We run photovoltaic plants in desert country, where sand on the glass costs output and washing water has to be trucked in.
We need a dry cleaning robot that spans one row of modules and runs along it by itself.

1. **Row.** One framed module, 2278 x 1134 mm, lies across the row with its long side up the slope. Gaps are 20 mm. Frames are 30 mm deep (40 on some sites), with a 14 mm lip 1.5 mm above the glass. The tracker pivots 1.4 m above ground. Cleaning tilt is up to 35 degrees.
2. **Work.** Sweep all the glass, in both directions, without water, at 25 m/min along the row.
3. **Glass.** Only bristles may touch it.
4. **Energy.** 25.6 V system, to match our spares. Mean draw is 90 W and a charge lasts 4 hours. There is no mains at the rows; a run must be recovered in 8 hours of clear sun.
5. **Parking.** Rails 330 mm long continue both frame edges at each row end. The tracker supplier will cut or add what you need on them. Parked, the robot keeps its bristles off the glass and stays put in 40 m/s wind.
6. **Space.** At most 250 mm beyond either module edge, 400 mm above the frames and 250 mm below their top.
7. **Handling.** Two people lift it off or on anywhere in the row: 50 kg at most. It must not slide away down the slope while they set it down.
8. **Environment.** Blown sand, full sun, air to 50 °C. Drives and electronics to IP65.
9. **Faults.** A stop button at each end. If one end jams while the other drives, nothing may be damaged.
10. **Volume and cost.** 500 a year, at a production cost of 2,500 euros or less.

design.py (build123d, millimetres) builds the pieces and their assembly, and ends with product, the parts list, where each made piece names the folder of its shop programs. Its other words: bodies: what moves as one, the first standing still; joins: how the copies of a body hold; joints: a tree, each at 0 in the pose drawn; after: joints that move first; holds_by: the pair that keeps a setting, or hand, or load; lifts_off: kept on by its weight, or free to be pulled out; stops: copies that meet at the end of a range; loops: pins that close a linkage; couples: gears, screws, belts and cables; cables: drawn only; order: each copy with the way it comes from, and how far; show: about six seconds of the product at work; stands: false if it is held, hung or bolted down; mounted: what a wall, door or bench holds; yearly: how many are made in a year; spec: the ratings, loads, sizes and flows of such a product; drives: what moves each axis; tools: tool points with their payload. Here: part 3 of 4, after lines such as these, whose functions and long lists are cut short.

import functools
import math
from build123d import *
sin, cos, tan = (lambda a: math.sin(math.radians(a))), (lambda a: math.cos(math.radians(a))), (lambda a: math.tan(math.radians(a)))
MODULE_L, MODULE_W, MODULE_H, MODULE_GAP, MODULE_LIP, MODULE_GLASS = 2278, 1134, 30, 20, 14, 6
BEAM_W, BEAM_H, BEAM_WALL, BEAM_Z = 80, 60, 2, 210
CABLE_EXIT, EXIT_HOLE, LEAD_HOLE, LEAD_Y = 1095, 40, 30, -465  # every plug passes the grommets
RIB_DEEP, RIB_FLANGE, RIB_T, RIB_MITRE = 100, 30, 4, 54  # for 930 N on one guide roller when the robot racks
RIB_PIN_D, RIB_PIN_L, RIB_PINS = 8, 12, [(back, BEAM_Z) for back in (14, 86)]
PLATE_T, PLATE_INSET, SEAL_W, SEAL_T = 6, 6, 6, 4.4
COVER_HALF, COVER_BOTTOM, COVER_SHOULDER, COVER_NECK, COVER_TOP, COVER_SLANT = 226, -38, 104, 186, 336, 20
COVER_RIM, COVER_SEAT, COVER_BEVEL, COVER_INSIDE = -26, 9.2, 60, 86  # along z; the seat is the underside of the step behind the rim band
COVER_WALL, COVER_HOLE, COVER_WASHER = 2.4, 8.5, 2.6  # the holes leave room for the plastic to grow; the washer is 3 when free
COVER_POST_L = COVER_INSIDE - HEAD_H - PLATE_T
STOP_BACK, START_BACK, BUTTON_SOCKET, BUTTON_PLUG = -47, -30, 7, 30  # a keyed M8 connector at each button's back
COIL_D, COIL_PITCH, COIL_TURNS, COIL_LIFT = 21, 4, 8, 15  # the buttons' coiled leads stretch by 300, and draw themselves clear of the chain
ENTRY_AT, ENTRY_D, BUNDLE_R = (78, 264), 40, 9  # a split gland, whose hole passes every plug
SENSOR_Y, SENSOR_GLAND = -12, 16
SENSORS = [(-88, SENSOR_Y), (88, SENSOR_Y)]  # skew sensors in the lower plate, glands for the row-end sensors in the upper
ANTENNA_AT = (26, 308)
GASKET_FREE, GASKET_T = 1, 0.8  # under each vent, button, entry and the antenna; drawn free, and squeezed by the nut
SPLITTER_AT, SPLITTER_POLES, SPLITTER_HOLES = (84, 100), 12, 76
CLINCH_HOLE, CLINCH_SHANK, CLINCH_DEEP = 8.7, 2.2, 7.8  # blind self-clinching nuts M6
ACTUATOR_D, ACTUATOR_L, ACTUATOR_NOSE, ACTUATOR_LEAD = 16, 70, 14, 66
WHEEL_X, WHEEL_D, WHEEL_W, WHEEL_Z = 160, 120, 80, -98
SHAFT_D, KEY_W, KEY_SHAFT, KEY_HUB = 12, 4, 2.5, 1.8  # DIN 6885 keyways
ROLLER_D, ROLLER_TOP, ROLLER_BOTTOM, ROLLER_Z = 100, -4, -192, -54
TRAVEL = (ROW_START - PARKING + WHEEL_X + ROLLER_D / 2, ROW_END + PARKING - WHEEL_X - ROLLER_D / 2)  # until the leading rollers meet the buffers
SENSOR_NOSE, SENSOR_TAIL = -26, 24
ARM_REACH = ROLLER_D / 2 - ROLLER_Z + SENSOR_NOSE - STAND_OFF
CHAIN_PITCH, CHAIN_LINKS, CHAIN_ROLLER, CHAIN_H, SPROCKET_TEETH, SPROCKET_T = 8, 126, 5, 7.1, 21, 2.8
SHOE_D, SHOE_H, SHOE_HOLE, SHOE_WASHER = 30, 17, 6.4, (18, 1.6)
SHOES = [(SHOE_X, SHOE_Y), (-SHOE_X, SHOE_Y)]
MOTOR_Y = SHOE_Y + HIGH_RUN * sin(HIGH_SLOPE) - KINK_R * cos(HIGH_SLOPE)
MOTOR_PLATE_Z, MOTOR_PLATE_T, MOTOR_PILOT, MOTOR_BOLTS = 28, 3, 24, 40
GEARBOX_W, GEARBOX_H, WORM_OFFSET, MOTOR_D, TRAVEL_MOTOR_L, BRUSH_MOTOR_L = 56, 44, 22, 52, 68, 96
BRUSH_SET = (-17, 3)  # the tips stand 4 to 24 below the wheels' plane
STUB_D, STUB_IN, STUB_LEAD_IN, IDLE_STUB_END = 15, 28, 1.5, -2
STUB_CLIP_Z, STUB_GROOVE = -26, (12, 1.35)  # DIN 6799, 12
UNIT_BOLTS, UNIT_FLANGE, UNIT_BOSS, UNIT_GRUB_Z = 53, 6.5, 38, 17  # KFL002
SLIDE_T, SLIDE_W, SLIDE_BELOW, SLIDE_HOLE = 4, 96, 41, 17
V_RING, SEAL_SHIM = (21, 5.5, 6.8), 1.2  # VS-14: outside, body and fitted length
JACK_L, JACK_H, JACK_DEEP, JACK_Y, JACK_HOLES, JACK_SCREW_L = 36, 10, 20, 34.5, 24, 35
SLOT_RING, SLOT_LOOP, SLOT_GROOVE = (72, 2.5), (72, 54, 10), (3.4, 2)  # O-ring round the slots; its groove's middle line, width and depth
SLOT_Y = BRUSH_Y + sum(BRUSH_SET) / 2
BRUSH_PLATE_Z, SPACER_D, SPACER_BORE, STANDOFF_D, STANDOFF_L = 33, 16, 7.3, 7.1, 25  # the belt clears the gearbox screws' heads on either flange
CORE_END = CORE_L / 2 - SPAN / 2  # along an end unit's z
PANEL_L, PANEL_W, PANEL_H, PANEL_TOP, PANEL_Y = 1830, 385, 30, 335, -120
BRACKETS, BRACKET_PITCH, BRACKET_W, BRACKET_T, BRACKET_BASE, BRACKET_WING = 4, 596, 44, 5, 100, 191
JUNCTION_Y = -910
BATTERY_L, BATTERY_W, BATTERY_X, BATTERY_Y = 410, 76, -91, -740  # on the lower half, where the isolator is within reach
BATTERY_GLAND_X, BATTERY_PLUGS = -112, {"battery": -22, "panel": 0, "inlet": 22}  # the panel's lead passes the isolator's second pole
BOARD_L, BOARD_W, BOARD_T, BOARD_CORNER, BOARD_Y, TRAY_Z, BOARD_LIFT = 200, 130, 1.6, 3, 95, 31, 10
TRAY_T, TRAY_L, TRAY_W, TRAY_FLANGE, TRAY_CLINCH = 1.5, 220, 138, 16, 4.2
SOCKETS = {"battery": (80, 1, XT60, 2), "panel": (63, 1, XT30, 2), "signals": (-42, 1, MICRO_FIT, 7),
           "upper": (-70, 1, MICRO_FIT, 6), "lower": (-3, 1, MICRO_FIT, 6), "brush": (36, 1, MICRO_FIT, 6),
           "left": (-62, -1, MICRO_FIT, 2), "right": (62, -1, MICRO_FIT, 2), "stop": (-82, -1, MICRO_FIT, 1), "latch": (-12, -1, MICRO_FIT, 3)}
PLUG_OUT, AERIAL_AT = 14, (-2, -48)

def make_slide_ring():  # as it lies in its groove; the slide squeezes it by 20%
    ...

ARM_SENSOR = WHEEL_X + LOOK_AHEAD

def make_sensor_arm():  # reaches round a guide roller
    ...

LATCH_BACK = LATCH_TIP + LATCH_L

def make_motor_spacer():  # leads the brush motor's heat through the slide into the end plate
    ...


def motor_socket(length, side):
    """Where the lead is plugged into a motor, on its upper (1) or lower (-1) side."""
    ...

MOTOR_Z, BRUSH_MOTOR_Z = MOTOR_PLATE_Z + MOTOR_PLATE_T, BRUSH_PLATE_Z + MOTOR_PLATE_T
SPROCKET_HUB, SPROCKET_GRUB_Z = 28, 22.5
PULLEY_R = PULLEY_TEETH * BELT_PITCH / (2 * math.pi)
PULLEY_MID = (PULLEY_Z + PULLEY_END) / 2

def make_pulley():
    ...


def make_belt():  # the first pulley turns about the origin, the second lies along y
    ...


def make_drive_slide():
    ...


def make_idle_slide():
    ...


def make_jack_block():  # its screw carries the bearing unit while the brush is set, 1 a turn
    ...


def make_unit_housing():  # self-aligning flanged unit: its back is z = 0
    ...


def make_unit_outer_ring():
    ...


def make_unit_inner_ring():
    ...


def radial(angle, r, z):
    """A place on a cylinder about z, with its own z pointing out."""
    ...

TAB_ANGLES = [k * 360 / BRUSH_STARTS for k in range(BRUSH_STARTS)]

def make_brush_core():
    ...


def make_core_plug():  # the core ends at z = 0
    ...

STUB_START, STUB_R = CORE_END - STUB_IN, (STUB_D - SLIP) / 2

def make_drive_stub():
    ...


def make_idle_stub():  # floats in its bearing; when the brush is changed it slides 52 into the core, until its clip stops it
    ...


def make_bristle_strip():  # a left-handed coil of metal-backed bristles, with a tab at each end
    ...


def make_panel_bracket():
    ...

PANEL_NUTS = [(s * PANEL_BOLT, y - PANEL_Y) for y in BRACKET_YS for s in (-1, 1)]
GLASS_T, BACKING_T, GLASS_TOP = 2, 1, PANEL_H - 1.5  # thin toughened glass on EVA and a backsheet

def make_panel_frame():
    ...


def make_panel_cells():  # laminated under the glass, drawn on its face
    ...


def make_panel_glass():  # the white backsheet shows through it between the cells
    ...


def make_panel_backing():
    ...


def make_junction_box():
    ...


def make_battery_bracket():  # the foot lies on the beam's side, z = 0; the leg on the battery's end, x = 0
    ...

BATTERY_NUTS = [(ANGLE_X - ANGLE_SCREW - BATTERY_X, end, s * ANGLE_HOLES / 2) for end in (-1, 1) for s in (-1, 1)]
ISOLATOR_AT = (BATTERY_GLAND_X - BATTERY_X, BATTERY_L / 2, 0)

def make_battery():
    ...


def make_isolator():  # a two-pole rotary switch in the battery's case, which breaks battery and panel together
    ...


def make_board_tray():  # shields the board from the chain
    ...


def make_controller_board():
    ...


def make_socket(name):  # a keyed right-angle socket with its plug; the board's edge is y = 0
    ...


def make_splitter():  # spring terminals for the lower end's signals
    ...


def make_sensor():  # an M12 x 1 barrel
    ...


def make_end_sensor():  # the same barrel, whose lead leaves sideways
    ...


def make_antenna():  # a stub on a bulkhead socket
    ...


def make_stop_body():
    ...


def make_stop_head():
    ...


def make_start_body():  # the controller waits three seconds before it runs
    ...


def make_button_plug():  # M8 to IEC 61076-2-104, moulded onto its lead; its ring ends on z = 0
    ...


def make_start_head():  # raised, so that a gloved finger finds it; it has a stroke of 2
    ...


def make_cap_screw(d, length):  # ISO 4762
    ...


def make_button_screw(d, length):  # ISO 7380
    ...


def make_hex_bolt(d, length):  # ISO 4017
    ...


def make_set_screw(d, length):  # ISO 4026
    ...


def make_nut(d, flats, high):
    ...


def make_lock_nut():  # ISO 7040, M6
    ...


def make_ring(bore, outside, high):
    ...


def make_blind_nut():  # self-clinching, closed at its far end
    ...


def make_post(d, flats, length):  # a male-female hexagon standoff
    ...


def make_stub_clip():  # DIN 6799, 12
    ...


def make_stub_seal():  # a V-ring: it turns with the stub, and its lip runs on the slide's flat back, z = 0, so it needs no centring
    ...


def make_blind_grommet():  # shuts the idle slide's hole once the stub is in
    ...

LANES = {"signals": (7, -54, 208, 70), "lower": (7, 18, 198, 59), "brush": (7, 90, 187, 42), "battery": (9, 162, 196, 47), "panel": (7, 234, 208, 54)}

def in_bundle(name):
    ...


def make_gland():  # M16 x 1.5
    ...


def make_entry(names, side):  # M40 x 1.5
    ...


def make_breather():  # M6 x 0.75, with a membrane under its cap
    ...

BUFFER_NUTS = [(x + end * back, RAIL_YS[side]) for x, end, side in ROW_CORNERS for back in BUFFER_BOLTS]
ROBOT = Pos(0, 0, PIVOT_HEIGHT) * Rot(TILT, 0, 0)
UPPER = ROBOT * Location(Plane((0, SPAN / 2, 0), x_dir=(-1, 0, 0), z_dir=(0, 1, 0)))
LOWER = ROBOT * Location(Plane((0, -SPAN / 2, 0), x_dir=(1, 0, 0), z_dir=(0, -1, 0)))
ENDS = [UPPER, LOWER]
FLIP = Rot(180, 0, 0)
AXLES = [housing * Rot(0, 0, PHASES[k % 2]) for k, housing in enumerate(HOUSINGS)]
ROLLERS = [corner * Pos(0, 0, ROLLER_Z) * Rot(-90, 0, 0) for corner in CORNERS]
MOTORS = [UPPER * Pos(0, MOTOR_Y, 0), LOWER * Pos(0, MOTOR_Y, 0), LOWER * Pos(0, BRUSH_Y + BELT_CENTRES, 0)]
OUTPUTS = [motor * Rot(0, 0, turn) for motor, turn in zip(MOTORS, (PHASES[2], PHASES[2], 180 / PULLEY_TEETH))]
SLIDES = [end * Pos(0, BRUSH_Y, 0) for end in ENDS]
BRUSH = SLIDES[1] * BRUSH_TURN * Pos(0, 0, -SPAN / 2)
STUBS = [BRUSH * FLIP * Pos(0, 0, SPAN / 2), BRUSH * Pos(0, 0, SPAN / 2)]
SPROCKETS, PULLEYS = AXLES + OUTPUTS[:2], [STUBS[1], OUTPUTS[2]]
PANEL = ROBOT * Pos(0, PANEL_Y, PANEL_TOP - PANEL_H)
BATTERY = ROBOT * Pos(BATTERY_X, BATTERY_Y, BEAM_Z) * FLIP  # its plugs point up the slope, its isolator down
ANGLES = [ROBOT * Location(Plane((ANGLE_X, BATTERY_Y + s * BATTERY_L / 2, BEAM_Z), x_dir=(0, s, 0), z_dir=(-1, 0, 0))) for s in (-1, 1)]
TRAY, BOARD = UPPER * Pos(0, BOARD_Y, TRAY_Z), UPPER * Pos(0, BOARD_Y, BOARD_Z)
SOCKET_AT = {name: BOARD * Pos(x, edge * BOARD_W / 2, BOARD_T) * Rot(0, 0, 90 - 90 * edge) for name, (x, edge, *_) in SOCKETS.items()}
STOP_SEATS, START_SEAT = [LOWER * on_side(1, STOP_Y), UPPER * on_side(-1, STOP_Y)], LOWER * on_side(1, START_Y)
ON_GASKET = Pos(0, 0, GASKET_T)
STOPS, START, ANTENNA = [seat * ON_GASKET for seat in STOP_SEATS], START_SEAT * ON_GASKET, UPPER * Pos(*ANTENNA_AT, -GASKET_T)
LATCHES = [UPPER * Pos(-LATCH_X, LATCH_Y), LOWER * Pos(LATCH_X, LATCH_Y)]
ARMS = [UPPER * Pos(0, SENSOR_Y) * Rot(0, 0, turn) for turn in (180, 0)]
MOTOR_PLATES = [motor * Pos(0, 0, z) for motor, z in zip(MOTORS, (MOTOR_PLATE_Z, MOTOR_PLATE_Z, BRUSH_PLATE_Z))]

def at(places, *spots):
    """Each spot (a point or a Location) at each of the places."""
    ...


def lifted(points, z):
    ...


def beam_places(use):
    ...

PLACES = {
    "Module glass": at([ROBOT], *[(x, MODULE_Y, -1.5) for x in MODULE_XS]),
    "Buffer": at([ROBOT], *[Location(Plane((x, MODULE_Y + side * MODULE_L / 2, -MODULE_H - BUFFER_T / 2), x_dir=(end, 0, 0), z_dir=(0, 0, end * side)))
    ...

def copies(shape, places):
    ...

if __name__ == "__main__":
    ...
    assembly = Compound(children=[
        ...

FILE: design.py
        *copies(make_button_screw(6, 25), at(ENDS, *lifted(SHOES, PLATE_T + SHOE_H + SHOE_WASHER[1]))),  # Shoe screw
        *copies(make_pulley(), PULLEYS),  # Pulley
        SLIDES[1] * Pos(0, 0, PULLEY_MID) * make_belt(),  # Belt-1
        SLIDES[0] * Pos(0, 0, PLATE_T) * make_idle_slide(),  # Idle slide-1
        SLIDES[1] * Pos(0, 0, PLATE_T) * make_drive_slide(),  # Drive slide-1
        *copies(make_slide_ring(), at(ENDS, (0, SLOT_Y, PLATE_T - SLOT_GROOVE[1] + SLOT_RING[1] / 2))),  # Slide O-ring
        *copies(make_ring(5, STANDOFF_D, STANDOFF_L), PLACES["Slide standoff"]),  # Slide standoff
        *copies(make_motor_spacer(), at(PLACES["Slide standoff"], (0, 0, SLIDE_T))),  # Motor spacer
        *copies(make_blind_nut(), PLACES["Slide nut"]),  # Slide nut
        *copies(make_cap_screw(6, 20), PLACES["Slide bolt"]),  # Slide bolt
        *copies(make_jack_block(), at(ENDS, (0, JACK_Y))),  # Jack block
        *copies(make_cap_screw(4, 25), PLACES["Block screw"]),  # Block screw
        *copies(make_hex_bolt(6, JACK_SCREW_L), PLACES["Jack screw"]),  # Jack screw
        *copies(make_unit_housing(), at(SLIDES, FLIP)),  # Brush bearing housing
        *copies(make_unit_outer_ring(), at(SLIDES, FLIP)),  # Brush bearing outer
        *copies(make_unit_inner_ring(), at(STUBS, FLIP)),  # Brush bearing inner
        STUBS[1] * radial(0, STUB_R + 5, -UNIT_GRUB_Z) * make_set_screw(4, 5),  # Bearing set screw-1
        BRUSH * make_brush_core(),  # Brush core-1
        *copies(make_core_plug(), at(STUBS, (0, 0, CORE_END))),  # Core plug
        STUBS[0] * make_idle_stub(),  # Idle stub-1
        STUBS[0] * Pos(0, 0, STUB_CLIP_Z) * make_stub_clip(),  # Stub clip-1
        STUBS[1] * make_drive_stub(),  # Drive stub-1
        SLIDES[0] * Pos(0, 0, PLATE_T + SLIDE_T) * make_blind_grommet(),  # Blind grommet-1
        STUBS[1] * Pos(0, 0, PLATE_T) * make_stub_seal(),  # Stub seal-1
        STUBS[1] * Pos(0, 0, PLATE_T - V_RING[2] - SEAL_SHIM) * make_ring(STUB_D + 0.1, V_RING[0], SEAL_SHIM),  # Backing shim-1
        *copies(make_cap_screw(6, 60), PLACES["Cross bolt"]),  # Cross bolt
        *copies(make_lock_nut(), PLACES["Cross nut"]),  # Cross nut
        *copies(make_bristle_strip(), at([BRUSH], *[Rot(0, 0, a) for a in TAB_ANGLES])),  # Bristle strip
        *copies(make_button_screw(5, 16), PLACES["Tab screw"]),  # Tab screw
        *copies(make_panel_bracket(), PLACES["Panel bracket"]),  # Panel bracket
        *copies(make_cap_screw(6, 20), PLACES["Bracket screw"]),  # Bracket screw
        *copies(make_button_screw(6, 16), PLACES["Panel screw"]),  # Panel screw
        PANEL * make_panel_frame(),  # Panel frame-1
        PANEL * make_panel_glass(),  # Panel glass-1
        PANEL * make_panel_backing(),  # Panel backing-1
        PANEL * make_panel_cells(),  # Panel cells-1
        PANEL * Pos(0, JUNCTION_Y - PANEL_Y, GLASS_TOP - GLASS_T - BACKING_T) * Rot(0, 0, 180) * make_junction_box(),  # Junction box-1
        BATTERY * make_battery(),  # Battery-1
        BATTERY * Pos(ISOLATOR_AT) * Rot(-90, 0, 0) * make_isolator(),  # Isolator-1
        *copies(make_battery_bracket(), ANGLES),  # Battery bracket
        *copies(make_button_screw(6, 12), PLACES["Battery screw"]),  # Battery screw
        TRAY * make_board_tray(),  # Board tray-1
        *copies(make_post(4, 7, TRAY_Z - PLATE_T), PLACES["Tray post"]),  # Tray post
        *copies(make_button_screw(4, 8), PLACES["Tray screw"]),  # Tray screw
        *copies(make_ring(3, TRAY_CLINCH, BOARD_LIFT), PLACES["Board standoff"]),  # Board standoff
        BOARD * make_controller_board(),  # Controller board-1
        *copies(make_button_screw(3, 8), PLACES["Board screw"]),  # Board screw
        SOCKET_AT["battery"] * make_socket("battery"),  # Battery socket-1
        SOCKET_AT["panel"] * make_socket("panel"),  # Panel socket-1
        *copies(make_socket("brush"), [SOCKET_AT[n] for n in ("upper", "lower", "brush")]),  # Motor socket
        SOCKET_AT["signals"] * make_socket("signals"),  # Signal socket-1
        *copies(make_socket("left"), [SOCKET_AT[n] for n in ("left", "right")]),  # Sensor socket
        SOCKET_AT["stop"] * make_socket("stop"),  # Stop socket-1
        SOCKET_AT["latch"] * make_socket("latch"),  # Latch socket-1
        LOWER * Pos(*SPLITTER_AT, PLATE_T) * make_splitter(),  # Terminal block-1
        *copies(make_button_screw(4, 10), PLACES["Terminal screw"]),  # Terminal screw
        *copies(make_sensor_arm(), ARMS),  # Sensor arm
        *copies(make_button_screw(4, 8), PLACES["Arm screw"]),  # Arm screw
        *copies(make_end_sensor(), at([UPPER], *[(s * ARM_SENSOR, SENSOR_Y, -ARM_REACH) for s in (-1, 1)])),  # Row-end sensor
        *copies(make_sensor(), at([LOWER], *SENSORS)),  # Skew sensor
        *copies(make_nut(12, 17, 4), PLACES["Sensor nut"]),  # Sensor nut
        *copies(make_gland(), PLACES["Cable gland"]),  # Cable gland
        *copies(make_ring(ENTRY_D, 46, GASKET_FREE), PLACES["Entry gasket"]),  # Entry gasket
        UPPER * Pos(*ENTRY_AT) * FLIP * ON_GASKET * make_entry(LANES, -1),  # Upper entry-1
        LOWER * Pos(*ENTRY_AT) * FLIP * ON_GASKET * make_entry(("signals", "lower", "brush"), 1),  # Lower entry-1
        *copies(make_nut(ENTRY_D, 46, 6), PLACES["Entry nut"]),  # Entry nut
        *copies(make_breather(), PLACES["Breather"]),  # Breather
        *copies(make_nut(6, 8, 2.5), PLACES["Breather nut"]),  # Breather nut
        *copies(make_ring(6, 10, GASKET_FREE), PLACES["Breather gasket"]),  # Breather gasket
        ANTENNA * make_ring(6, 14, GASKET_FREE),  # Antenna gasket-1
        ANTENNA * make_antenna(),  # Antenna-1
        UPPER * Pos(*ANTENNA_AT, PLATE_T) * make_nut(6, 8, 2.5),  # Antenna nut-1
        *copies(make_ring(22, 29, GASKET_FREE), STOP_SEATS),  # Stop button gasket
        *copies(make_stop_body(), STOPS),  # Stop button body
        *copies(make_stop_head(), STOPS),  # Stop button head
        *copies(make_nut(22, 26, 6), PLACES["Stop button nut"]),  # Stop button nut
        *copies(make_button_plug(), at(STOPS, (0, 0, STOP_BACK))),  # Stop plug
        START * Pos(0, 0, START_BACK) * make_button_plug(),  # Start plug-1
        START_SEAT * make_ring(16, 18, GASKET_FREE),  # Start button gasket-1
        START * make_start_body(),  # Start button body-1
        START * make_start_head(),  # Start button head-1
        START_SEAT * Pos(0, 0, -COVER_WALL - 3) * make_nut(16, 19, 3),  # Start button nut-1
    ])


# ================================================================ The product

def made(folder, material, finish):
    return {"folder": folder, "material": material, "finish": finish}


def bought(name, material, finish, grams, *threads, **words):
    return {"bought": name, "material": material, "finish": finish, "grams": grams, **({"threads": list(threads)} if threads else {}), **words}


def standard(name, finish="stainless steel"):
    return {"bought": name, "finish": finish}


def male(d, pitch, start, end):
    return {"male": True, "d": d, "pitch": pitch, "from": list(start), "to": list(end)}


def female(d, pitch, start, end):
    return {**male(d, pitch, start, end), "male": False}

def post(d, pitch, length, grams):
    return bought(f"male-female hexagon standoff M{d} x {length} + {PLATE_T}, aluminium", "aluminium", "aluminium", grams,
                  male(d, pitch, (0, 0, 0), (0, 0, -PLATE_T)), female(d, pitch, (0, 0, length), (0, 0, length - 12)))


def nut(name, material, finish, grams, d, pitch, high):
    return bought(name, material, finish, grams, female(d, pitch, (0, 0, 0), (0, 0, high)))


def gasket(bore, outside):
    return bought(f"flat EPDM sealing washer {bore} x {outside} x {GASKET_FREE}", "rubber", "black rubber", round(math.pi / 4 * (outside**2 - bore**2) * 0.0012, 2))


def socket(name, grams):
    return bought(f"keyed right-angle board socket with latching plug, {name}", "PA6", "black plastic", grams)


ALLOY, TUBE, SHEET, STAINLESS, SHAFT = "aluminium 6061-T6", "aluminium 6063-T6", "aluminium 5052-H32", "stainless steel 304", "stainless steel 303"
TRAVEL_MOTOR = "brushless worm gear motor 24 V 60 W with Hall sensors and thermistor, gearbox 40:1, 75 rpm, 4.2 N m"
BRUSH_MOTOR = "brushless worm gear motor 24 V 100 W with Hall sensors and thermistor, gearbox 10:1, 300 rpm, 2.5 N m"
AXLE_BEARING_UNIT, ROLLER_BEARING_UNIT = [f"deep-groove ball bearing {size}-2RS, sealed and greased" for size in (6202, 6003)]
BEARING_UNIT = "self-aligning oval flanged ball bearing unit KFL002, shaft 15"
PANEL_UNIT = "framed solar panel 17 V 120 W, 1830 x 385 x 30"
BATTERY_UNIT = "LiFePO4 battery 25.6 V 20 Ah, IP65 case with protection board (BMS), fuse, thermistor and two-pole isolator switch"
LATCH_UNIT = "in-line micro linear actuator 24 V, 60 N, 10 mm/s, stroke 30, self-locking, with a signal switch at each end of its stroke"
STOP_UNIT = "latching mushroom stop button, 22 mm, IP65, 1 NC, with M8 connector"
START_UNIT = "momentary push-button switch with raised head, 16 mm, IP65, 1 NO, with M8 connector"
MODULE_UNIT = "row of two solar modules 2278 x 1134 x 30 on a single-axis tracker, with parking rails"
GEARBOX_THREADS = [female(5, 0.8, (x * MOTOR_BOLTS / 2, y * MOTOR_BOLTS / 2, 0), (x * MOTOR_BOLTS / 2, y * MOTOR_BOLTS / 2, 10)) for x in (-1, 1) for y in (-1, 1)]
BLIND_NUT = bought("blind self-clinching nut M6, stainless", STAINLESS, "stainless steel", 3.4, female(6, 1, (0, 0, -CLINCH_SHANK), (0, 0, CLINCH_DEEP - CLINCH_SHANK)))
SPLIT_ENTRY = "split nylon cable gland M40 x 1.5, IP66, with a slit insert for {} cables"
ENTRY_THREAD, PANEL_NUT = male(ENTRY_D, 1.5, (0, 0, 0), (0, 0, -14)), nut("panel nut M6 x 0.75", "brass", "nickel", 0.6, 6, 0.75, 2.5)
SENSOR_THREAD = male(12, 1, (0, 0, SENSOR_NOSE), (0, 0, SENSOR_TAIL - 8))

PIECES = {
    "Module row": bought(MODULE_UNIT, "aluminium", "aluminium", 60000, *[female(8, 1.25, (x, y, -MODULE_H), (x, y, 18 - MODULE_H)) for x, y in BUFFER_NUTS], prop=True),
    "Module glass": bought(MODULE_UNIT, "glass", "#2c2e33 paint", 25000, prop=True),
    "Buffer": bought("row-end buffer of the tracker", "steel", "zinc steel", 600, prop=True),
    "Buffer pad": bought("EPDM buffer pad 40 x 40 x 16", "rubber", "black rubber", 30, prop=True),
    "Buffer bolt": {**standard("ISO4017 M8x30"), "prop": True},
    "Beam": made("beam", TUBE, "aluminium"),
    "Rib pin": bought(f"slotted spring pin ISO 8752 {RIB_PIN_D} x {RIB_PIN_L}, heavy duty, stainless", "stainless spring steel", "stainless steel", 2.5),
    "Rib nut": nut("serrated flange nut M8, stainless A2, DIN 6923", STAINLESS, "stainless steel", 7.9, 8, 1.25, 8),
    "Right rib": made("right_rib", ALLOY, "aluminium"),
    "Left rib": made("left_rib", ALLOY, "aluminium"),
    "Dowel": standard("ISO2338 5x10"),
    "Frame bolt": bought("hex flange bolt M8 x 16, stainless A2-70, DIN 6921", STAINLESS, "stainless steel", 15.9, male(8, 1.25, (0, 0, -2.5), (0, 0, -16))),
    "Plate screw": standard("ISO7380 M6x20"),
    "Plate nut": standard("ISO7040 M6"),
    "Rivet nut": bought("blind rivet nut M6, flat head, sheet 0.5-3, steel", "zinc steel", "zinc steel", 4.28, female(6, 1, (0, 0, -7.5), (0, 0, -14))),
    "Exit grommet": bought("push-in EPDM grommet, hole 40, bore 32, wall 2", "rubber", "black rubber", 5.2, flexible=True),
    "Lead grommet": bought("push-in EPDM grommet, hole 30, bore 24, wall 2", "rubber", "black rubber", 4.22, flexible=True),
    "Upper plate": made("upper_plate", ALLOY, "aluminium"),
    "Lower plate": made("lower_plate", ALLOY, "aluminium"),
    "End cover": made("end_cover", "ASA", "white plastic"),
    "Upper end cover": made("upper_end_cover", "ASA", "white plastic"),
    "Cover seal": bought("self-adhesive closed-cell EPDM foam strip 6 x 5", "foam", "black rubber", 7),
    "Cover post": bought(f"male-male hexagon standoff M4 x {COVER_POST_L} + 2 x {PLATE_T}, aluminium", "aluminium", "aluminium", 8.4,
                         male(4, 0.7, (0, 0, 0), (0, 0, -PLATE_T)), male(4, 0.7, (0, 0, COVER_POST_L), (0, 0, COVER_POST_L + PLATE_T))),
    "Post head": made("post_head", ALLOY, "aluminium"),
    "Cover washer": bought("sealing washer 6.7 x 14 x 3, stainless with bonded EPDM", STAINLESS, "stainless steel", 1.2),
    "Cover screw": bought("button head screw with collar M4 x 8, stainless A2, ISO 7380-2", STAINLESS, "stainless steel", 1.4, male(4, 0.7, (0, 0, 0), (0, 0, -8))),
    "Hook": made("hook", SHEET, "aluminium"),
    "Hook nut": BLIND_NUT,
    "Hook screw": bought("hex bolt M6 x 20 with captive washer, stainless A2-70, ISO 10644", STAINLESS, "stainless steel", 7.3, male(6, 1, (0, 0, 0), (0, 0, -18.4))),
    "Latch barrel": made("latch_barrel", ALLOY, "aluminium"),
    "Barrel screw": standard("ISO7380 M5x16"),
    "Latch wiper": bought("wiper seal 10 x 14 x 3, steel-cased nbr", "rubber", "black rubber", 0.6),
    "Latch bolt": made("latch_bolt", SHAFT, "stainless steel"),
    "Latch actuator": bought(LATCH_UNIT, STAINLESS, "stainless steel", 52, male(12, 1.5, (0, 0, PLATE_T), (0, 0, PLATE_T - ACTUATOR_NOSE))),
    "Latch rod": bought(LATCH_UNIT, STAINLESS, "stainless steel", 12, male(4, 0.7, (0, 0, LATCH_BACK), (0, 0, LATCH_BACK - 8))),
    "Axle housing": made("axle_housing", ALLOY, "aluminium"),
    "Spigot O-ring": standard("ORING 38x2", "black rubber"),
    "Housing screw": standard("ISO7380 M5x20"),
    "Axle": made("axle", SHAFT, "stainless steel"),
    "Axle bearing inner": {"bought": AXLE_BEARING_UNIT, "material": "steel", "finish": "bright steel"},
    "Axle bearing outer": {"bought": AXLE_BEARING_UNIT, "material": "steel", "finish": "bright steel"},
    "Bore circlip": bought("bore circlip DIN 472 35 x 1.5, groove 37 x 1.6", "spring steel", "blackened spring steel", 3.28),
    "Axle seal": bought("rotary shaft seal 15 x 35 x 7, type AS, nbr", "rubber", "black rubber", 11),
    "Dust flinger": made("dust_flinger", STAINLESS, "stainless steel"),
    "Wheel hub": made("wheel_hub", TUBE, "aluminium"),
    "Tyre": made("tyre", "TPU", "#1c2026 rubber"),
    "Wheel key": bought("round-ended key 4 x 4 x 20 to DIN 6885", "steel C45", "bright steel", 2.4),
    "Wheel washer": bought("shaft end washer 5.3 x 18 x 1.6, stainless", STAINLESS, "stainless steel", 2.9),
    "Wheel screw": standard("ISO4762 M5x12"),
    "Guide bracket": made("guide_bracket", SHEET, "aluminium"),
    "Roller pin": made("roller_pin", ALLOY, "aluminium"),
    "Roller collar": made("roller_collar", ALLOY, "aluminium"),
    "Pin washer": standard("ISO7089 M8"),
    "Pin bolt": standard("ISO4017 M8x20"),
    "Pin circlip": bought("shaft circlip DIN 471 17 x 1, groove 16.2 x 1.1, stainless", "stainless spring steel", "stainless steel", 0.8),
    "Roller bearing inner": {"bought": ROLLER_BEARING_UNIT, "material": "steel", "finish": "bright steel"},
    "Roller bearing outer": {"bought": ROLLER_BEARING_UNIT, "material": "steel", "finish": "bright steel"},
    "Roller cap": made("roller_cap", "PA6-GF30", "black plastic"),
    "Roller tube": made("roller_tube", TUBE, "aluminium"),
    "Roller sleeve": made("roller_sleeve", "rubber EPDM", "black rubber"),
    "Motor post": post(5, 0.8, MOTOR_PLATE_Z - PLATE_T, 3),
    "Motor plate": made("motor_plate", SHEET, "aluminium"),
    "Brush motor plate": made("brush_motor_plate", SHEET, "aluminium"),
    "Post screw": standard("ISO7380 M5x12"),
    "Gearbox screw": standard("ISO7380 M5x10"),
    "Travel motor": bought(TRAVEL_MOTOR, "aluminium", "dark grey paint", 1000, *GEARBOX_THREADS),
    "Travel motor shaft": bought(TRAVEL_MOTOR, "steel", "bright steel", 50),
    "Brush motor": bought(BRUSH_MOTOR, "aluminium", "dark grey paint", 1250, *GEARBOX_THREADS),
    "Brush motor shaft": bought(BRUSH_MOTOR, "steel", "bright steel", 50),
    "Sprocket": bought("sprocket 05B-1, 21 teeth, bore 12 H7 with keyway", "steel C45", "blackened steel", 85,
                       female(4, 0.7, (SPROCKET_HUB / 2, 0, SPROCKET_GRUB_Z), (SHAFT_D / 2 + KEY_HUB, 0, SPROCKET_GRUB_Z))),
    "Drive key": bought("round-ended key 4 x 4 x 10 to DIN 6885", "steel C45", "bright steel", 1.15),
    "Hub set screw": {"bought": "ISO4026 M4x6"},
    "Chain": bought(f"roller chain 05B-1, simplex, {CHAIN_LINKS} pitches", "steel", "grey steel", 180),
    "Chain shoe": made("chain_shoe", "acetal (POM)", "white plastic"),
    "Shoe washer": bought("large washer 6.4 x 18 x 1.6 to ISO 7093, stainless", STAINLESS, "stainless steel", 2.8),
    "Shoe screw": standard("ISO7380 M6x25"),
    "Pulley": bought("timing pulley HTD 5M, 22 teeth, for a 15 mm belt, bore 12 H7 with keyway", "aluminium", "aluminium", 40,
                     female(4, 0.7, (PULLEY_R - 3, 0, PULLEY_MID), (SHAFT_D / 2 + KEY_HUB, 0, PULLEY_MID))),
    "Belt": bought("timing belt round-tooth 5 mm, 15 wide, endless, 270 long, 54 teeth", "rubber", "black rubber", 14, flexible=True),
    "Idle slide": made("idle_slide", SHEET, "aluminium"),
    "Drive slide": made("drive_slide", SHEET, "aluminium"),
    "Slide O-ring": bought("greased O-ring 72 x 2.5, nbr", "rubber", "black rubber", 1.4),
    "Slide standoff": standard("STANDOFF M5x25"),
    "Motor spacer": made("motor_spacer", ALLOY, "aluminium"),
    "Slide nut": BLIND_NUT,
    "Slide bolt": standard("ISO4762 M6x20"),
    "Jack block": made("jack_block", ALLOY, "aluminium"),
    "Block screw": standard("ISO4762 M4x25"),
    "Jack screw": standard("ISO4017 M6x35"),
    "Brush bearing housing": bought(BEARING_UNIT, "zinc", "zinc steel", 70),
    "Brush bearing outer": bought(BEARING_UNIT, "steel", "bright steel", 22),
    "Brush bearing inner": bought(BEARING_UNIT, "steel", "bright steel", 22, female(4, 0.7, (12, 0, UNIT_GRUB_Z), (STUB_D / 2, 0, UNIT_GRUB_Z))),
    "Bearing set screw": {"bought": "ISO4026 M4x5"},
    "Brush core": made("brush_core", TUBE, "aluminium"),
    "Core plug": made("core_plug", ALLOY, "aluminium"),
    "Idle stub": made("idle_stub", SHAFT, "stainless steel"),
    "Stub clip": standard("DIN6799 12"),
    "Drive stub": made("drive_stub", SHAFT, "stainless steel"),
    "Blind grommet": bought("push-in EPDM blind grommet, hole 17, wall 4", "rubber", "black rubber", 2.2, flexible=True),
    "Stub seal": bought("V-ring shaft seal VS-14, for shafts 13.5 to 15.5, nbr", "rubber", "black rubber", 0.9, flexible=True),
    "Backing shim": bought("shim ring DIN 988 15 x 21 x 1.2, stainless", STAINLESS, "stainless steel", 1.6),
    "Cross bolt": standard("ISO4762 M6x60"),
    "Cross nut": standard("ISO7040 M6"),
    "Bristle strip": bought("coiled strip brush, soft nylon bristles, 50 inside, 170 outside, left hand", "nylon bristles", "#a9764f plastic", 800, flexible=True),
    "Tab screw": standard("ISO7380 M5x16"),
    "Panel bracket": made("panel_bracket", SHEET, "aluminium"),
    "Bracket screw": standard("ISO4762 M6x20"),
    "Panel screw": standard("ISO7380 M6x16"),
    "Panel frame": bought(PANEL_UNIT, "aluminium", "aluminium", 1400, *[female(6, 1, (x, y, 0), (x, y, 12)) for x, y in PANEL_NUTS]),
    "Panel glass": bought(PANEL_UNIT, "glass", "white paint", 3450),
    "Panel backing": bought(PANEL_UNIT, "EVA", "white plastic", 760),
    "Panel cells": bought(PANEL_UNIT, "silicon", "#23252e paint", 300),
    "Junction box": bought(PANEL_UNIT, "PC", "black plastic", 80),
    "Battery": bought(BATTERY_UNIT, "ABS", "black plastic", 3800, female(16, 1, ISOLATOR_AT, Vector(ISOLATOR_AT) - Vector(0, 10, 0)),
                      *[female(6, 1, (x, end * BATTERY_L / 2, z), (x, end * (BATTERY_L / 2 - 11), z)) for x, end, z in BATTERY_NUTS]),
    "Isolator": bought(BATTERY_UNIT, "PA6", "black plastic", 15, male(16, 1, (0, 0, 0), (0, 0, -8))),
    "Battery bracket": made("battery_bracket", SHEET, "aluminium"),
    "Battery screw": standard("ISO7380 M6x12"),
    "Board tray": made("board_tray", SHEET, "aluminium"),
    "Tray post": post(4, 0.7, TRAY_Z - PLATE_T, 2.7),
    "Tray screw": standard("ISO7380 M4x8"),
    "Board standoff": standard("STANDOFF M3x10"),
    "Controller board": made("controller_board", "FR4", "green"),
    "Board screw": standard("ISO7380 M3x8"),
    "Battery socket": socket("Amass XT60PW, 2 poles, 30 A", 7),
    "Panel socket": socket("Amass XT30PW, 2 poles, 15 A", 3),
    "Motor socket": socket("Molex Micro-Fit 3.0, 12 poles, 5.5 A, two to a phase", 6),
    "Signal socket": socket("Molex Micro-Fit 3.0, 14 poles", 7),
    "Sensor socket": socket("Molex Micro-Fit 3.0, 4 poles", 2),
    "Stop socket": socket("Molex Micro-Fit 3.0, 2 poles", 1.5),
    "Latch socket": socket("Molex Micro-Fit 3.0, 6 poles", 3),
    "Terminal block": bought("spring terminal block, 12 poles of 3 entries, with jumpers, 6 A", "PA6", "grey plastic", 40),
    "Terminal screw": standard("ISO7380 M4x10"),
    "Sensor arm": made("sensor_arm", SHEET, "aluminium"),
    "Arm screw": standard("ISO7380 M4x8"),
    "Row-end sensor": bought("ultrasonic proximity sensor M12 x 1, 24 V, NO, 20 to 200 mm, set to switch at 80, IP67", "brass", "nickel", 25, SENSOR_THREAD),
    "Skew sensor": bought("ultrasonic distance sensor M12 x 1, 24 V, 20 to 200 mm, IP67", "brass", "nickel", 25, SENSOR_THREAD),
    "Sensor nut": nut("sensor nut M12 x 1", "brass", "nickel", 4.6, 12, 1, 4),
    "Cable gland": bought("split nylon cable gland M16 x 1.5 for a tapped wall, IP66, 4 mm", "PA6", "black plastic", 7, male(SENSOR_GLAND, 1.5, (0, 0, 0), (0, 0, -8))),
    "Upper entry": bought(SPLIT_ENTRY.format(5), "PA6", "black plastic", 48, ENTRY_THREAD),
    "Lower entry": bought(SPLIT_ENTRY.format(3), "PA6", "black plastic", 50, ENTRY_THREAD),
    "Entry nut": nut("split gland nut M40 x 1.5", "PA6", "black plastic", 4, ENTRY_D, 1.5, 6),
    "Entry gasket": gasket(ENTRY_D, 46),
    "Breather gasket": gasket(6, 10),
    "Antenna gasket": gasket(6, 14),
    "Stop button gasket": gasket(22, 29),
    "Start button gasket": gasket(16, 18),
    "Breather": bought("screw-in membrane vent M6 x 0.75, IP68", "PA6", "grey plastic", 0.6, male(6, 0.75, (0, 0, 0), (0, 0, -7))),
    "Breather nut": PANEL_NUT,
    "Antenna": bought("stub antenna 868 MHz on a bulkhead socket M6 x 0.75", "TPE", "black plastic", 10, male(6, 0.75, (0, 0, 0), (0, 0, 14))),
    "Antenna nut": PANEL_NUT,
    "Stop button body": bought(STOP_UNIT, "PA6", "yellow plastic", 31, male(22, 1.5, (0, 0, 0), (0, 0, -13)), male(8, 1, (0, 0, STOP_BACK), (0, 0, STOP_BACK - BUTTON_SOCKET))),
    "Stop button head": bought(STOP_UNIT, "PA6", "red plastic", 14),
    "Stop button nut": nut("panel nut M22 x 1.5", "PA6", "grey plastic", 4, 22, 1.5, 6),
    "Start button body": bought(START_UNIT, STAINLESS, "stainless steel", 12, male(16, 1, (0, 0, 0), (0, 0, -15)),
                                male(8, 1, (0, 0, START_BACK), (0, 0, START_BACK - BUTTON_SOCKET))),
    "Start button head": bought(START_UNIT, STAINLESS, "stainless steel", 3),
    "Start button nut": nut("panel nut M16 x 1", "brass", "nickel", 2.8, 16, 1, 3),
    "Stop plug": nut("keyed circular cable plug M8 A, 4 poles, on a coiled PUR lead", "PA6", "black plastic", 4, 8, 1, -BUTTON_SOCKET - 1),
    "Start plug": nut("keyed circular cable plug M8 A, 3 poles, on a coiled PUR lead", "PA6", "black plastic", 4, 8, 1, -BUTTON_SOCKET - 1),
}


def point(place, *xyz):
    return [round(v, 4) for v in (place * Pos(*xyz)).position]


def way(place, *xyz):
    return [round(v, 6) for v in (place * Pos(*xyz)).position - place.position]


def named(kinds, *numbers):
    """The copies with these numbers, of one kind or of several with commas between them."""
    return [f"{kind}-{n}" for kind in kinds.split(", ") for n in numbers or [1]]


def nth(k, count):
    """The numbers of the k-th set of so many copies."""
    return range((k - 1) * count + 1, k * count + 1)


# ---- Order of assembly

X, Y, Z, BACK = (1, 0, 0), (0, 1, 0), (0, 0, 1), (0, 0, -1)


def put(names, place, side, travel):
    return {"put": names, "from": way(place, *side), "travel": travel}


def fit(kind, travel, numbers=None, places=None):
    """Screws and their like come in along their own axes: a step for each direction."""
    sets = {}
    for n, place in enumerate(places or PLACES[kind], 1):
        if numbers is None or n in numbers:
            sets.setdefault(tuple(round(v, 3) + 0 for v in way(place, *Z)), (place, []))[1].append(n)
    return [put(named(kind, *ns), place, Z, travel) for place, ns in sets.values()]


def aside(group, steps, place, side, travel):
    return [{"group": group, "steps": steps}, put([f"@{group}"], place, side, travel)]


AXLE_RINGS, ROLLER_RINGS = "Axle bearing inner, Axle bearing outer", "Roller bearing inner, Roller bearing outer"
UNIT_PARTS, PANEL_PARTS = "Brush bearing housing, Brush bearing outer, Brush bearing inner", "Panel frame, Panel glass, Panel backing, Panel cells, Junction box"


def moulded_on(insert, tread, k):
    return [{"put": named(insert, k)}, {"put": named(tread, k), "in_place": "poured"}]


def corner_steps(k):
    """Guide roller, axle and running wheel of one corner."""
    axle, roller, (first, second) = AXLES[k - 1], ROLLERS[k - 1], nth(k, 2)
    return [
        *aside(f"roller {k}", [
            *moulded_on("Roller tube", "Roller sleeve", k),
            put(named("Roller cap", first), roller, Z, 20), put(named("Roller cap", second), roller, BACK, 20),
            put(named(ROLLER_RINGS, second), roller, BACK, 15), put(named("Roller pin", k), roller, Z, 200), put(named(ROLLER_RINGS, first), roller, Z, 20),
            put(named("Pin circlip", k), roller, BACK, 10), put(named("Roller collar", k), roller, Z, 15), put(named("Guide bracket", k), roller, Z, 20),
            put(named("Pin washer", k), roller, Z, 10), put(named("Pin bolt", k), roller, Z, 25)], axle, BACK, 40),
        *aside(f"axle {k}", [
            {"put": named("Axle", k)}, put(named(AXLE_RINGS, first), axle, BACK, 70), put(named(AXLE_RINGS, second), axle, Z, 40),
            put(named("Axle housing", k), axle, Z, 125), put(named("Bore circlip", k), axle, BACK, 60), put(named("Axle seal", k), axle, BACK, 55),
            put(named("Spigot O-ring", k), axle, Z, 30)], axle, BACK, 135),
        *fit("Housing screw", 25, nth(k, 4)),
        put(named("Dust flinger", k), axle, BACK, 45), put(named("Wheel key", k), axle, X, 10),
        *aside(f"wheel {k}", moulded_on("Wheel hub", "Tyre", k), axle, BACK, 45),
        put(named("Wheel washer", k), axle, BACK, 45), put(named("Wheel screw", k), axle, BACK, 55)]


def hub_steps(kind, number, key, place, side):
    """A key, its sprocket or pulley and the set screw."""
    return [put(named("Drive key", key), place, X, 6), put(named(kind, number), place, side, 20), *fit("Hub set screw", 16, [key])]


def motor_steps(k, unit, plate, hub, number, key):
    motor = MOTORS[k - 1]
    return [*aside(f"motor {k}", [{"put": unit}, put(plate, motor, BACK, 20), *fit("Gearbox screw", 15, nth(k, 4)),
                                  *hub_steps(hub, number, key, OUTPUTS[k - 1], BACK)], motor, Z, 30), *fit("Post screw", 50, nth(k, 3))]


def rib_steps(k, rib, side):
    """A rib is pinned and bolted; its nuts come in through the beam's open end, and their teeth hold them while the bolts are turned."""
    end, n = ENDS[k - 1], 2 * k - (side > 0)
    return [put(named(rib, k), end, (side, 0, 0), 10), *fit("Rib pin", 15, nth(n, 2)), *fit("Frame bolt", 25, nth(n, 4)),
            {"put": named("Rib nut", *nth(n, 4)), "path": [way(end, -20 * side, 0, 0), way(end, 0, 0, RIB_DEEP + 10)]}]


def plate_steps(k, plate, slide):
    """The end plate with its ribs, brush bearing and parking latch."""
    end = ENDS[k - 1]
    standoffs, seal = [put(named("Slide standoff", 1, 2, 3), end, BACK, 30)] * (k == 2), [put([name], end, BACK, 15) for name in named("Stub seal, Backing shim")] * (k == 2)
    return [
        *rib_steps(k, "Right rib", 1), *rib_steps(k, "Left rib", -1),
        *aside(f"plate {k}", [{"put": named(plate)}, *fit("Hook nut", 5, nth(k, 2)), *fit("Dowel", 15, nth(k, 2)), put(named("Cover seal", k), end, Z, 10)], end, Z, 15),
        *fit("Plate screw", 25, nth(k, 8)), *fit("Plate nut", 15, nth(k, 8)),
        put(named("Slide O-ring", k), end, Z, 10),
        *aside(f"slide {k}", [{"put": named(slide)}, *fit("Slide nut", 5, nth(k, 2)), *standoffs], end, Z, 15), *seal,
        put(named(UNIT_PARTS, k), end, BACK, 15), *fit("Slide bolt", 25, nth(k, 2)),
        *aside(f"jack {k}", [{"put": named("Jack block", k)}, *fit("Jack screw", 35, [k])], end, BACK, 25), *fit("Block screw", 30, nth(k, 2)),
        put(named("Latch barrel", k), end, BACK, 10), *fit("Barrel screw", 20, nth(k, 4)), put(named("Latch wiper", k), end, BACK, 10),
        *aside(f"latch {k}", [{"put": named("Latch actuator, Latch rod", k)}, put(named("Latch bolt", k), end, BACK, 15)], end, Z, 110)]


def sensor_steps(kind, end, first, second):
    return [put(named("Sensor nut", *first), end, BACK, 10), put(named(kind, 1, 2), end, Z, 40), put(named("Sensor nut", *second), end, Z, 25)]


def cover_steps(k, cover):
    """A cover goes on with its vents and buttons; their coiled leads are plugged on while it is held beside the housing."""
    stop = STOPS[2 - k]
    start = [put(["Start button gasket-1"], START, Z, 5), put(named("Start button body, Start button head"), START, Z, 45),
             put(["Start button nut-1"], START, BACK, 40), put(["Start plug-1"], START, BACK, 12)] * (k == 2)
    return aside(f"cover {k}", [{"put": named(cover)}, *fit("Breather gasket", 5, nth(k, 2)), *fit("Breather", 12, nth(k, 2)), *fit("Breather nut", 8, nth(k, 2)),
                                *start, put(named("Stop button gasket", 3 - k), stop, Z, 5),
                                put(named("Stop button body, Stop button head", 3 - k), stop, Z, 60), *fit("Stop button nut", 55, [3 - k]),
                                put(named("Stop plug", 3 - k), stop, BACK, 12)], ENDS[k - 1], Z, 125)


# Screws, studs, sensors and the latches' flanges are set with thread-locking sealant, which is not drawn
# "In place": tyres and sleeves are moulded onto their inserts, and the chain is closed by its connecting link.
# With the brush motor let down in its slots, the endless belt is pushed flat under the motor's pulley (5 of room for its 3.6),
# righted round it and lifted over the brush's pulley
ORDER = [
    {"put": ["Beam-1"]}, *fit("Rivet nut", 20),
    *fit("Exit grommet", 10, places=beam_places("exit")), *fit("Lead grommet", 10, places=beam_places("lead")),
    *plate_steps(1, "Upper plate", "Idle slide"), *plate_steps(2, "Lower plate", "Drive slide"),
    put(named("Sensor arm", 1, 2), UPPER, BACK, 10), *fit("Arm screw", 12),
    *sensor_steps("Row-end sensor", UPPER, (1, 3), (2, 4)), *sensor_steps("Skew sensor", LOWER, (5, 7), (6, 8)),
    *fit("Cable gland", 12), *fit("Entry gasket", 5), put(["Upper entry-1"], UPPER, BACK, 20), put(["Lower entry-1"], LOWER, BACK, 20), *fit("Entry nut", 12),
    put(["Antenna gasket-1"], UPPER, BACK, 5), put(["Antenna-1"], UPPER, BACK, 20), put(["Antenna nut-1"], UPPER, Z, 12),
    *[step for k in (1, 2, 3, 4) for step in corner_steps(k)],
    *aside("brush", [{"put": ["Brush core-1"]}, *fit("Core plug", 50, places=STUBS), *[{"put": named("Bristle strip", n), "in_place": "wound"} for n in (1, 2, 3)],
                     *fit("Tab screw", 20)], ROBOT, BACK, 200),
    put(["Idle stub-1"], UPPER, Z, 125), put(["Stub clip-1"], STUBS[0], (-1, 0, 0), 20), put(["Drive stub-1"], LOWER, Z, 125), put(["Blind grommet-1"], UPPER, Z, 10),
    *[{"put": named("Cross bolt", k), "path": [way(bolt, 0, 0, 62), way(end, 0, 0, -8), way(end, 85, 0, 0)]} for k, (bolt, end) in enumerate(zip(PLACES["Cross bolt"], ENDS), 1)],
    *fit("Cross nut", 15), put(["Bearing set screw-1"], STUBS[1], X, 10),
    *hub_steps("Pulley", 1, 7, STUBS[1], Z), put(named("Motor spacer", 1, 2, 3), LOWER, Z, 25),
    *motor_steps(3, named("Brush motor, Brush motor shaft"), named("Brush motor plate"), "Pulley", 2, 8), {"put": ["Belt-1"], "in_place": "wound"},
    *[step for k in (1, 2, 3, 4) for step in hub_steps("Sprocket", k, k, AXLES[k - 1], Z)], *fit("Motor post", 15),
    *[step for k in (1, 2) for step in (*[put(named(kind, *nth(k, 2)), ENDS[k - 1], Z, 30) for kind in ("Chain shoe", "Shoe washer", "Shoe screw")],
                                        *motor_steps(k, named("Travel motor, Travel motor shaft", k), named("Motor plate", k), "Sprocket", 4 + k, 4 + k),
                                        {"put": named("Chain", k), "in_place": "wound"})],
    put(["Terminal block-1"], LOWER, Z, 25), *fit("Terminal screw", 20), *fit("Tray post", 15),
    *aside("tray", [{"put": ["Board tray-1"]}, put(named("Board standoff", *nth(1, 7)), UPPER, BACK, 12)], UPPER, Z, 20), *fit("Tray screw", 15),
    *aside("board", [{"put": ["Controller board-1"]},
                     put(named("Battery socket, Panel socket, Signal socket, Stop socket, Latch socket") + named("Motor socket", 1, 2, 3) + named("Sensor socket", 1, 2),
                         UPPER, Z, 10)], UPPER, Z, 40),
    *fit("Board screw", 15),
    *aside("battery", [{"put": named("Battery, Isolator")}, *[put(named("Battery bracket", n), ANGLES[n - 1], X, 20) for n in (1, 2)], *fit("Battery screw", 15)],
           ANGLES[0], Z, 40),
    put(named("Panel bracket", *nth(1, BRACKETS)), ROBOT, Z, 20), *fit("Bracket screw", 100),
    put(named(PANEL_PARTS), ROBOT, Z, 50), *fit("Panel screw", 20),
    # With its hooks off, two people lift the robot by its beam anywhere on the row; a spanner reaches their bolts from below
    *[put(named("Hook", k), ENDS[k - 1], (0, -1, 0), 50) for k in (1, 2)],
    *[{"put": named("Hook screw", *nth(k, 2)), "path": [way(ENDS[k - 1], *move) for move in ((0, 0, -40), (56 * s, 0, 0), (0, -250, 0))]} for k, s in ((1, 1), (2, -1))],
    *fit("Cover post", 15), *fit("Post head", 10), *cover_steps(1, "Upper end cover"), *cover_steps(2, "End cover"),
    *fit("Cover washer", 5), *fit("Cover screw", 15),
    *aside("row", [{"put": ["Module row-1", *named("Module glass", 1, 2)]}], ROBOT, (-1, 0, 0), 2500),
    put(named("Buffer", *nth(1, 4)), ROBOT, BACK, 20), *fit("Buffer bolt", 35), put(named("Buffer pad", *nth(1, 4)), ROBOT, BACK, 20),
]


def copies_in(steps):
    return [name for step in steps for name in (copies_in(step["steps"]) if "steps" in step else step["put"]) if name[0] != "@"]


# ---- What moves

END_NAMES, SIDES = ["upper", "lower"], ["upper right", "upper left", "lower left", "lower right"]
BODIES = {
    **{f"{side} wheel": named("Axle, Dust flinger, Wheel hub, Tyre, Wheel key, Wheel washer, Wheel screw, Sprocket, Drive key, Hub set screw", k)
       + named("Axle bearing inner", *nth(k, 2)) for k, side in enumerate(SIDES, 1)},
    **{f"{side} roller": named("Roller tube, Roller sleeve", k) + named("Roller cap, Roller bearing outer", *nth(k, 2)) for k, side in enumerate(SIDES, 1)},
    **{f"{end} drive": named("Travel motor shaft", k) + named("Sprocket, Drive key, Hub set screw", 4 + k) for k, end in enumerate(END_NAMES, 1)},
    "idle slide": named("Idle slide, Blind grommet, Brush bearing housing, Brush bearing outer") + named("Slide nut, Slide bolt", 1, 2),
    "drive slide": named("Drive slide, Brush motor, Brush motor plate, Belt") + named("Brush bearing housing, Brush bearing outer", 2) + named("Slide nut, Slide bolt", 3, 4)
    + named("Slide standoff, Motor spacer", 1, 2, 3) + named("Post screw", *nth(3, 3)) + named("Gearbox screw", *nth(3, 4)),
    "brush drive": ["Brush motor shaft-1", "Pulley-2"] + named("Drive key, Hub set screw", 8),
    "brush": named("Brush core, Idle stub, Stub clip, Drive stub, Stub seal, Backing shim, Bearing set screw, Pulley") + named("Bristle strip", 1, 2, 3)
    + named("Core plug, Cross bolt, Cross nut, Brush bearing inner", 1, 2) + named("Tab screw", *nth(1, 6)) + named("Drive key, Hub set screw", 7),
    **{f"{end} latch": named("Latch bolt, Latch rod", k) for k, end in enumerate(END_NAMES, 1)},
    **{f"{end} jack": named("Jack screw", k) for k, end in enumerate(END_NAMES, 1)},
}
ROW = ["Module row-1"] + named("Module glass", 1, 2) + named("Buffer, Buffer pad", *nth(1, 4)) + named("Buffer bolt", *nth(1, 8))
FRAME = [name for name in copies_in(ORDER) if name not in sum(BODIES.values(), ROW)]
UP_SLOPE, OFF_GLASS = way(ROBOT, *Y), way(ROBOT, *Z)
PARKED = {"travel": TRAVEL[1]}
JACKS_DOWN = {**PARKED, **{f"{end} jack": 360 * BRUSH_SET[0] for end in END_NAMES}}


def run_to(x, brush_turns, seconds):
    """A run along the row: wheels and upper rollers roll without slip."""
    wheels, rollers = math.degrees(2 * x / WHEEL_D), -math.degrees(2 * x / ROLLER_D)
    return {"move": {"travel": x, "upper drive": wheels, "lower drive": wheels, "upper left roller": rollers, "upper right roller": rollers,
                     "brush drive": 360 * brush_turns}, "seconds": seconds, "steady": True}


def set_to(latch, height, seconds):
    """Both latches, and the brush on its jack screws."""
    return {"move": {"upper latch": latch, "lower latch": latch, "brush height": height, "upper jack": 360 * height, "lower jack": 360 * height}, "seconds": seconds}


def hinge(body, on, place, z, axis, **words):
    return {"name": body, "type": "hinge", "on": on, "moves": body, "at": point(place, 0, 0, z), "axis": axis, **words}


def pairs(first, second, how, *numbers):
    return [[f"{first}-{a}", f"{second}-{b}", how] for a, b in numbers]


def alike(count, each=1):
    """Copy by copy, or so many of the first kind to one of the second."""
    return [(n + 1, n // each + 1) for n in range(count)]


# ---- Cables

def cable(d, *corners, last_on="frame"):
    """A cable along straight runs, bent round the corners at a little over three diameters."""
    p = [Vector(*corner) for corner in corners]
    runs = [(b - a).normalized() for a, b in zip(p, p[1:])]
    marks = [(p[0], runs[0])]
    for corner, before, after in zip(p[1:], runs, runs[1:]):
        back = 3.2 * d * tan(before.get_angle(after) / 2)
        marks += [(corner - before * back, before), (corner + after * back, after)]
    through = [["frame", [round(v, 2) for v in spot], [round(v, 4) for v in heading]] for spot, heading in marks + [(p[-1], runs[-1])]]
    for mark in through[-3:]:
        mark[0] = last_on
    return {"d": d, "finish": "black rubber", "through": through}


def on(place, *spots):
    return [point(place, *spot) for spot in spots]


def plug_end(name, lead=26):
    """The last run into a plug on the board."""
    middle = SOCKETS[name][2][-1] / 2
    return on(SOCKET_AT[name], (0, PLUG_OUT + lead, middle), (0, PLUG_OUT, middle))


LOOP_Z, BATTERY_END = 300, BATTERY_Y + BATTERY_L / 2 + PLUG_OUT


def loop(name, end, deep):
    """Out of the beam's top, over in a loop and through the split gland."""
    (x, y), s = in_bundle(name), 1 if end is UPPER else -1
    u, v = ENTRY_AT[0] - s * x, ENTRY_AT[1] - y
    return on(ROBOT, *[(x, s * (CABLE_EXIT + y), z) for z in (LANES[name][2], LOOP_Z - y)]) + on(end, (u, v, -56), (u, v, deep))


def to_board(name):
    *_, deep = LANES[name]
    round_gearbox = on(UPPER, (52, 204, deep)) * (name in ("signals", "lower"))
    return loop(name, UPPER, deep) + round_gearbox + plug_end(name)


def from_battery(name, rise, lane):
    """From a plug on the battery through the beam's side."""
    plug = [(BATTERY_GLAND_X, y, BEAM_Z + BATTERY_PLUGS[name]) for y in (BATTERY_END, LEAD_Y)]
    return on(ROBOT, *plug, (-60, LEAD_Y, BEAM_Z + rise), (lane, LEAD_Y, BEAM_Z + rise), (in_bundle(name)[0], LEAD_Y + 150, LANES[name][2]))


def motor_end(k, length, side):
    return on(MOTOR_PLATES[k] * Pos(0, 0, MOTOR_PLATE_T), tuple(motor_socket(length, side)))


def terminal(column, row, high):
    return on(LOWER * Pos(*SPLITTER_AT), (7 * column, 5 * row - 2.5, PLATE_T + 16), (7 * column, 5 * row - 2.5, high))


def end_sensor_lead(s, name):
    """From a row-end sensor round the cover's rim, over the guide roller and through its gland."""
    x, z = s * SENSORS[1][0], SENSOR_TAIL - 3.5 - ARM_REACH
    return on(UPPER, (s * ARM_SENSOR, SENSOR_Y + 5.4, z), (s * ARM_SENSOR, 16, z), (s * (COVER_HALF + 14), 16, -37), (x, 16, -40),
              (x, SENSOR_Y, -40), (x, SENSOR_Y, 46)) + plug_end(name, 28)


def coiled_lead(button, back, side):
    """From the plug of a button in the right (1) or left (-1) wall into a coil that lies under the cover's face."""
    near = back - BUTTON_PLUG - COIL_D / 2
    turn = [(COIL_LIFT + COIL_D, near), (COIL_LIFT + COIL_D, near + COIL_D), (COIL_LIFT, near + COIL_D), (COIL_LIFT, near)]
    coil = [(side * k * COIL_PITCH / 4, side * y, z) for k, (y, z) in enumerate(turn * COIL_TURNS, 1)]
    return on(button, (0, 0, back - BUTTON_PLUG), (0, 0, near), *coil)


def service_loop():
    """The upper motor's lead makes a full turn over the board: the motor can rise in its slots, and both plugs back out."""
    x, y, z = UPPER_LEAD
    far, low, high, lead = x + 50, BOARD_Y + 20, COVER_INSIDE - 12, 24
    return on(UPPER, (x, y, z), (x, y - 6, z), (x, low, high), (far, low, high), (far, BOARD_Y + BOARD_W / 2 + PLUG_OUT + lead, high)) + plug_end("upper", lead)


UPPER_LEAD, JUNCTION_Z = motor_socket(TRAVEL_MOTOR_L, -1) + Vector(0, MOTOR_Y, MOTOR_Z), PANEL_TOP - PANEL_H + GLASS_TOP - GLASS_T - BACKING_T - 10
CABLES = [
    cable(9, *from_battery("battery", -5, -8), *to_board("battery")),
    cable(7, *from_battery("panel", 5, -8), *to_board("panel")),
    cable(7, *on(ROBOT, (0, JUNCTION_Y + 45, JUNCTION_Z), (0, LEAD_Y - 20, JUNCTION_Z), *[(BATTERY_GLAND_X, y, BEAM_Z + BATTERY_PLUGS["inlet"]) for y in (LEAD_Y - 20, BATTERY_END)])),
    cable(7, *service_loop()),
    cable(7, *to_board("lower")[::-1], *loop("lower", LOWER, 54), *on(LOWER, (48, 204, 54), (-25, 198, 60), (UPPER_LEAD.X, 170, UPPER_LEAD.Z)), *motor_end(1, TRAVEL_MOTOR_L, -1)),
    cable(7, *to_board("brush")[::-1], *loop("brush", LOWER, 42), *on(LOWER, (45, 208, 42), (-108, 200, 42)), *motor_end(2, BRUSH_MOTOR_L, 1), last_on="drive slide"),
    cable(7, *to_board("signals")[::-1], *loop("signals", LOWER, 68), *terminal(0, 6, 68)[::-1]),
    cable(4, *end_sensor_lead(-1, "left")),
    cable(4, *end_sensor_lead(1, "right")),
    cable(4, *terminal(-1, -5, 42), *on(LOWER, (50, 20, 45), (-50, 20, 45), (*SENSORS[0], 45), (*SENSORS[0], SENSOR_TAIL))),
    cable(4, *terminal(1, -5, 45), *on(LOWER, (*SENSORS[1], 45), (*SENSORS[1], SENSOR_TAIL))),
    cable(4, *on(LATCHES[0], (ACTUATOR_D / 2, 0, ACTUATOR_LEAD), (18, 0, ACTUATOR_LEAD)), *plug_end("latch", 18)),
    cable(4, *on(LATCHES[1], (-ACTUATOR_D / 2, 0, ACTUATOR_LEAD), (-30, 0, ACTUATOR_LEAD), (-30, 40, ACTUATOR_LEAD)), *terminal(-1, -2, ACTUATOR_LEAD)[::-1]),
    cable(3, *coiled_lead(STOPS[0], STOP_BACK, 1), *terminal(1, 3, 54)[::-1]),
    cable(3, *coiled_lead(STOPS[1], STOP_BACK, -1), *on(UPPER, (-108, 5, 52)), *plug_end("stop", 11)),
    cable(3, *coiled_lead(START, START_BACK, 1), *on(LOWER, (112, 46, 54)), *terminal(1, -2, 54)[::-1]),
    cable(2, *on(UPPER, (*ANTENNA_AT, 14 - GASKET_T), (*ANTENNA_AT, 36), (38, 296, 46), (38, 268, 78), (38, 190, 78)), *on(BOARD, (*AERIAL_AT, 31), (*AERIAL_AT, BOARD_T))),
]

product = {
    "name": "Row-spanning dry cleaning robot for solar modules",
    "yearly": 500,
    "pieces": PIECES,
    "bodies": {"row": ROW, "frame": FRAME, **BODIES},

    "joins": [
        *pairs("Rivet nut", "Beam", "crimp", *alike(12, 12)), *pairs("Rib pin", "Beam", "press", *alike(8, 8)),
        *pairs("Rib pin", "Right rib", "press", (1, 1), (2, 1), (5, 2), (6, 2)), *pairs("Rib pin", "Left rib", "press", (3, 1), (4, 1), (7, 2), (8, 2)),
        *pairs("Exit grommet", "Beam", "snap", *alike(2, 2)), ["Lead grommet-1", "Beam-1", "snap"],
        *pairs("Dowel", "Upper plate", "press", (1, 1), (2, 1)), *pairs("Dowel", "Lower plate", "press", (3, 1), (4, 1)),
        *pairs("Latch wiper", "Latch barrel", "press", *alike(2)), *pairs("Buffer pad", "Buffer", "glue", *alike(4)),
        ["Cover seal-1", "Upper plate-1", "glue"], ["Cover seal-2", "Lower plate-1", "glue"],
        # A blind nut is clinched: the sheet flows into an undercut of its shank, which is not drawn
        *pairs("Hook nut", "Upper plate", "crimp", (1, 1), (2, 1)), *pairs("Hook nut", "Lower plate", "crimp", (3, 1), (4, 1)),
        *pairs("Axle bearing inner", "Axle", "press", *alike(8, 2)), *pairs("Axle bearing outer", "Axle housing", "glue", *alike(8, 2)),
        *pairs("Axle seal", "Axle housing", "press", *alike(4)),
        *pairs("Bore circlip", "Axle housing", "snap", *alike(4)), *pairs("Tyre", "Wheel hub", "overmould", *alike(4)),
        *pairs("Roller bearing inner", "Roller pin", "press", *alike(8, 2)), *pairs("Roller bearing outer", "Roller cap", "press", *alike(8)),
        *pairs("Roller cap", "Roller tube", "press", *alike(8, 2)), *pairs("Roller sleeve", "Roller tube", "overmould", *alike(4)),
        *pairs("Pin circlip", "Roller pin", "snap", *alike(4)),
        *pairs("Slide nut", "Idle slide", "crimp", (1, 1), (2, 1)), *pairs("Slide nut", "Drive slide", "crimp", (3, 1), (4, 1)),
        *pairs("Slide standoff", "Drive slide", "press", *alike(3, 3)), *pairs("Board standoff", "Board tray", "press", *alike(7, 7)),
        ["Panel glass-1", "Panel frame-1", "glue"], *pairs("Module glass", "Module row", "glue", *alike(2, 2)),
        ["Stub seal-1", "Drive stub-1", "press"], ["Stub clip-1", "Idle stub-1", "snap"], ["Blind grommet-1", "Idle slide-1", "snap"],
        ["Panel cells-1", "Panel glass-1", "glue"], ["Panel backing-1", "Panel glass-1", "glue"], ["Junction box-1", "Panel backing-1", "glue"],
        *[[name, "Controller board-1", "solder"] for name in FRAME if "socket" in name],
    ],
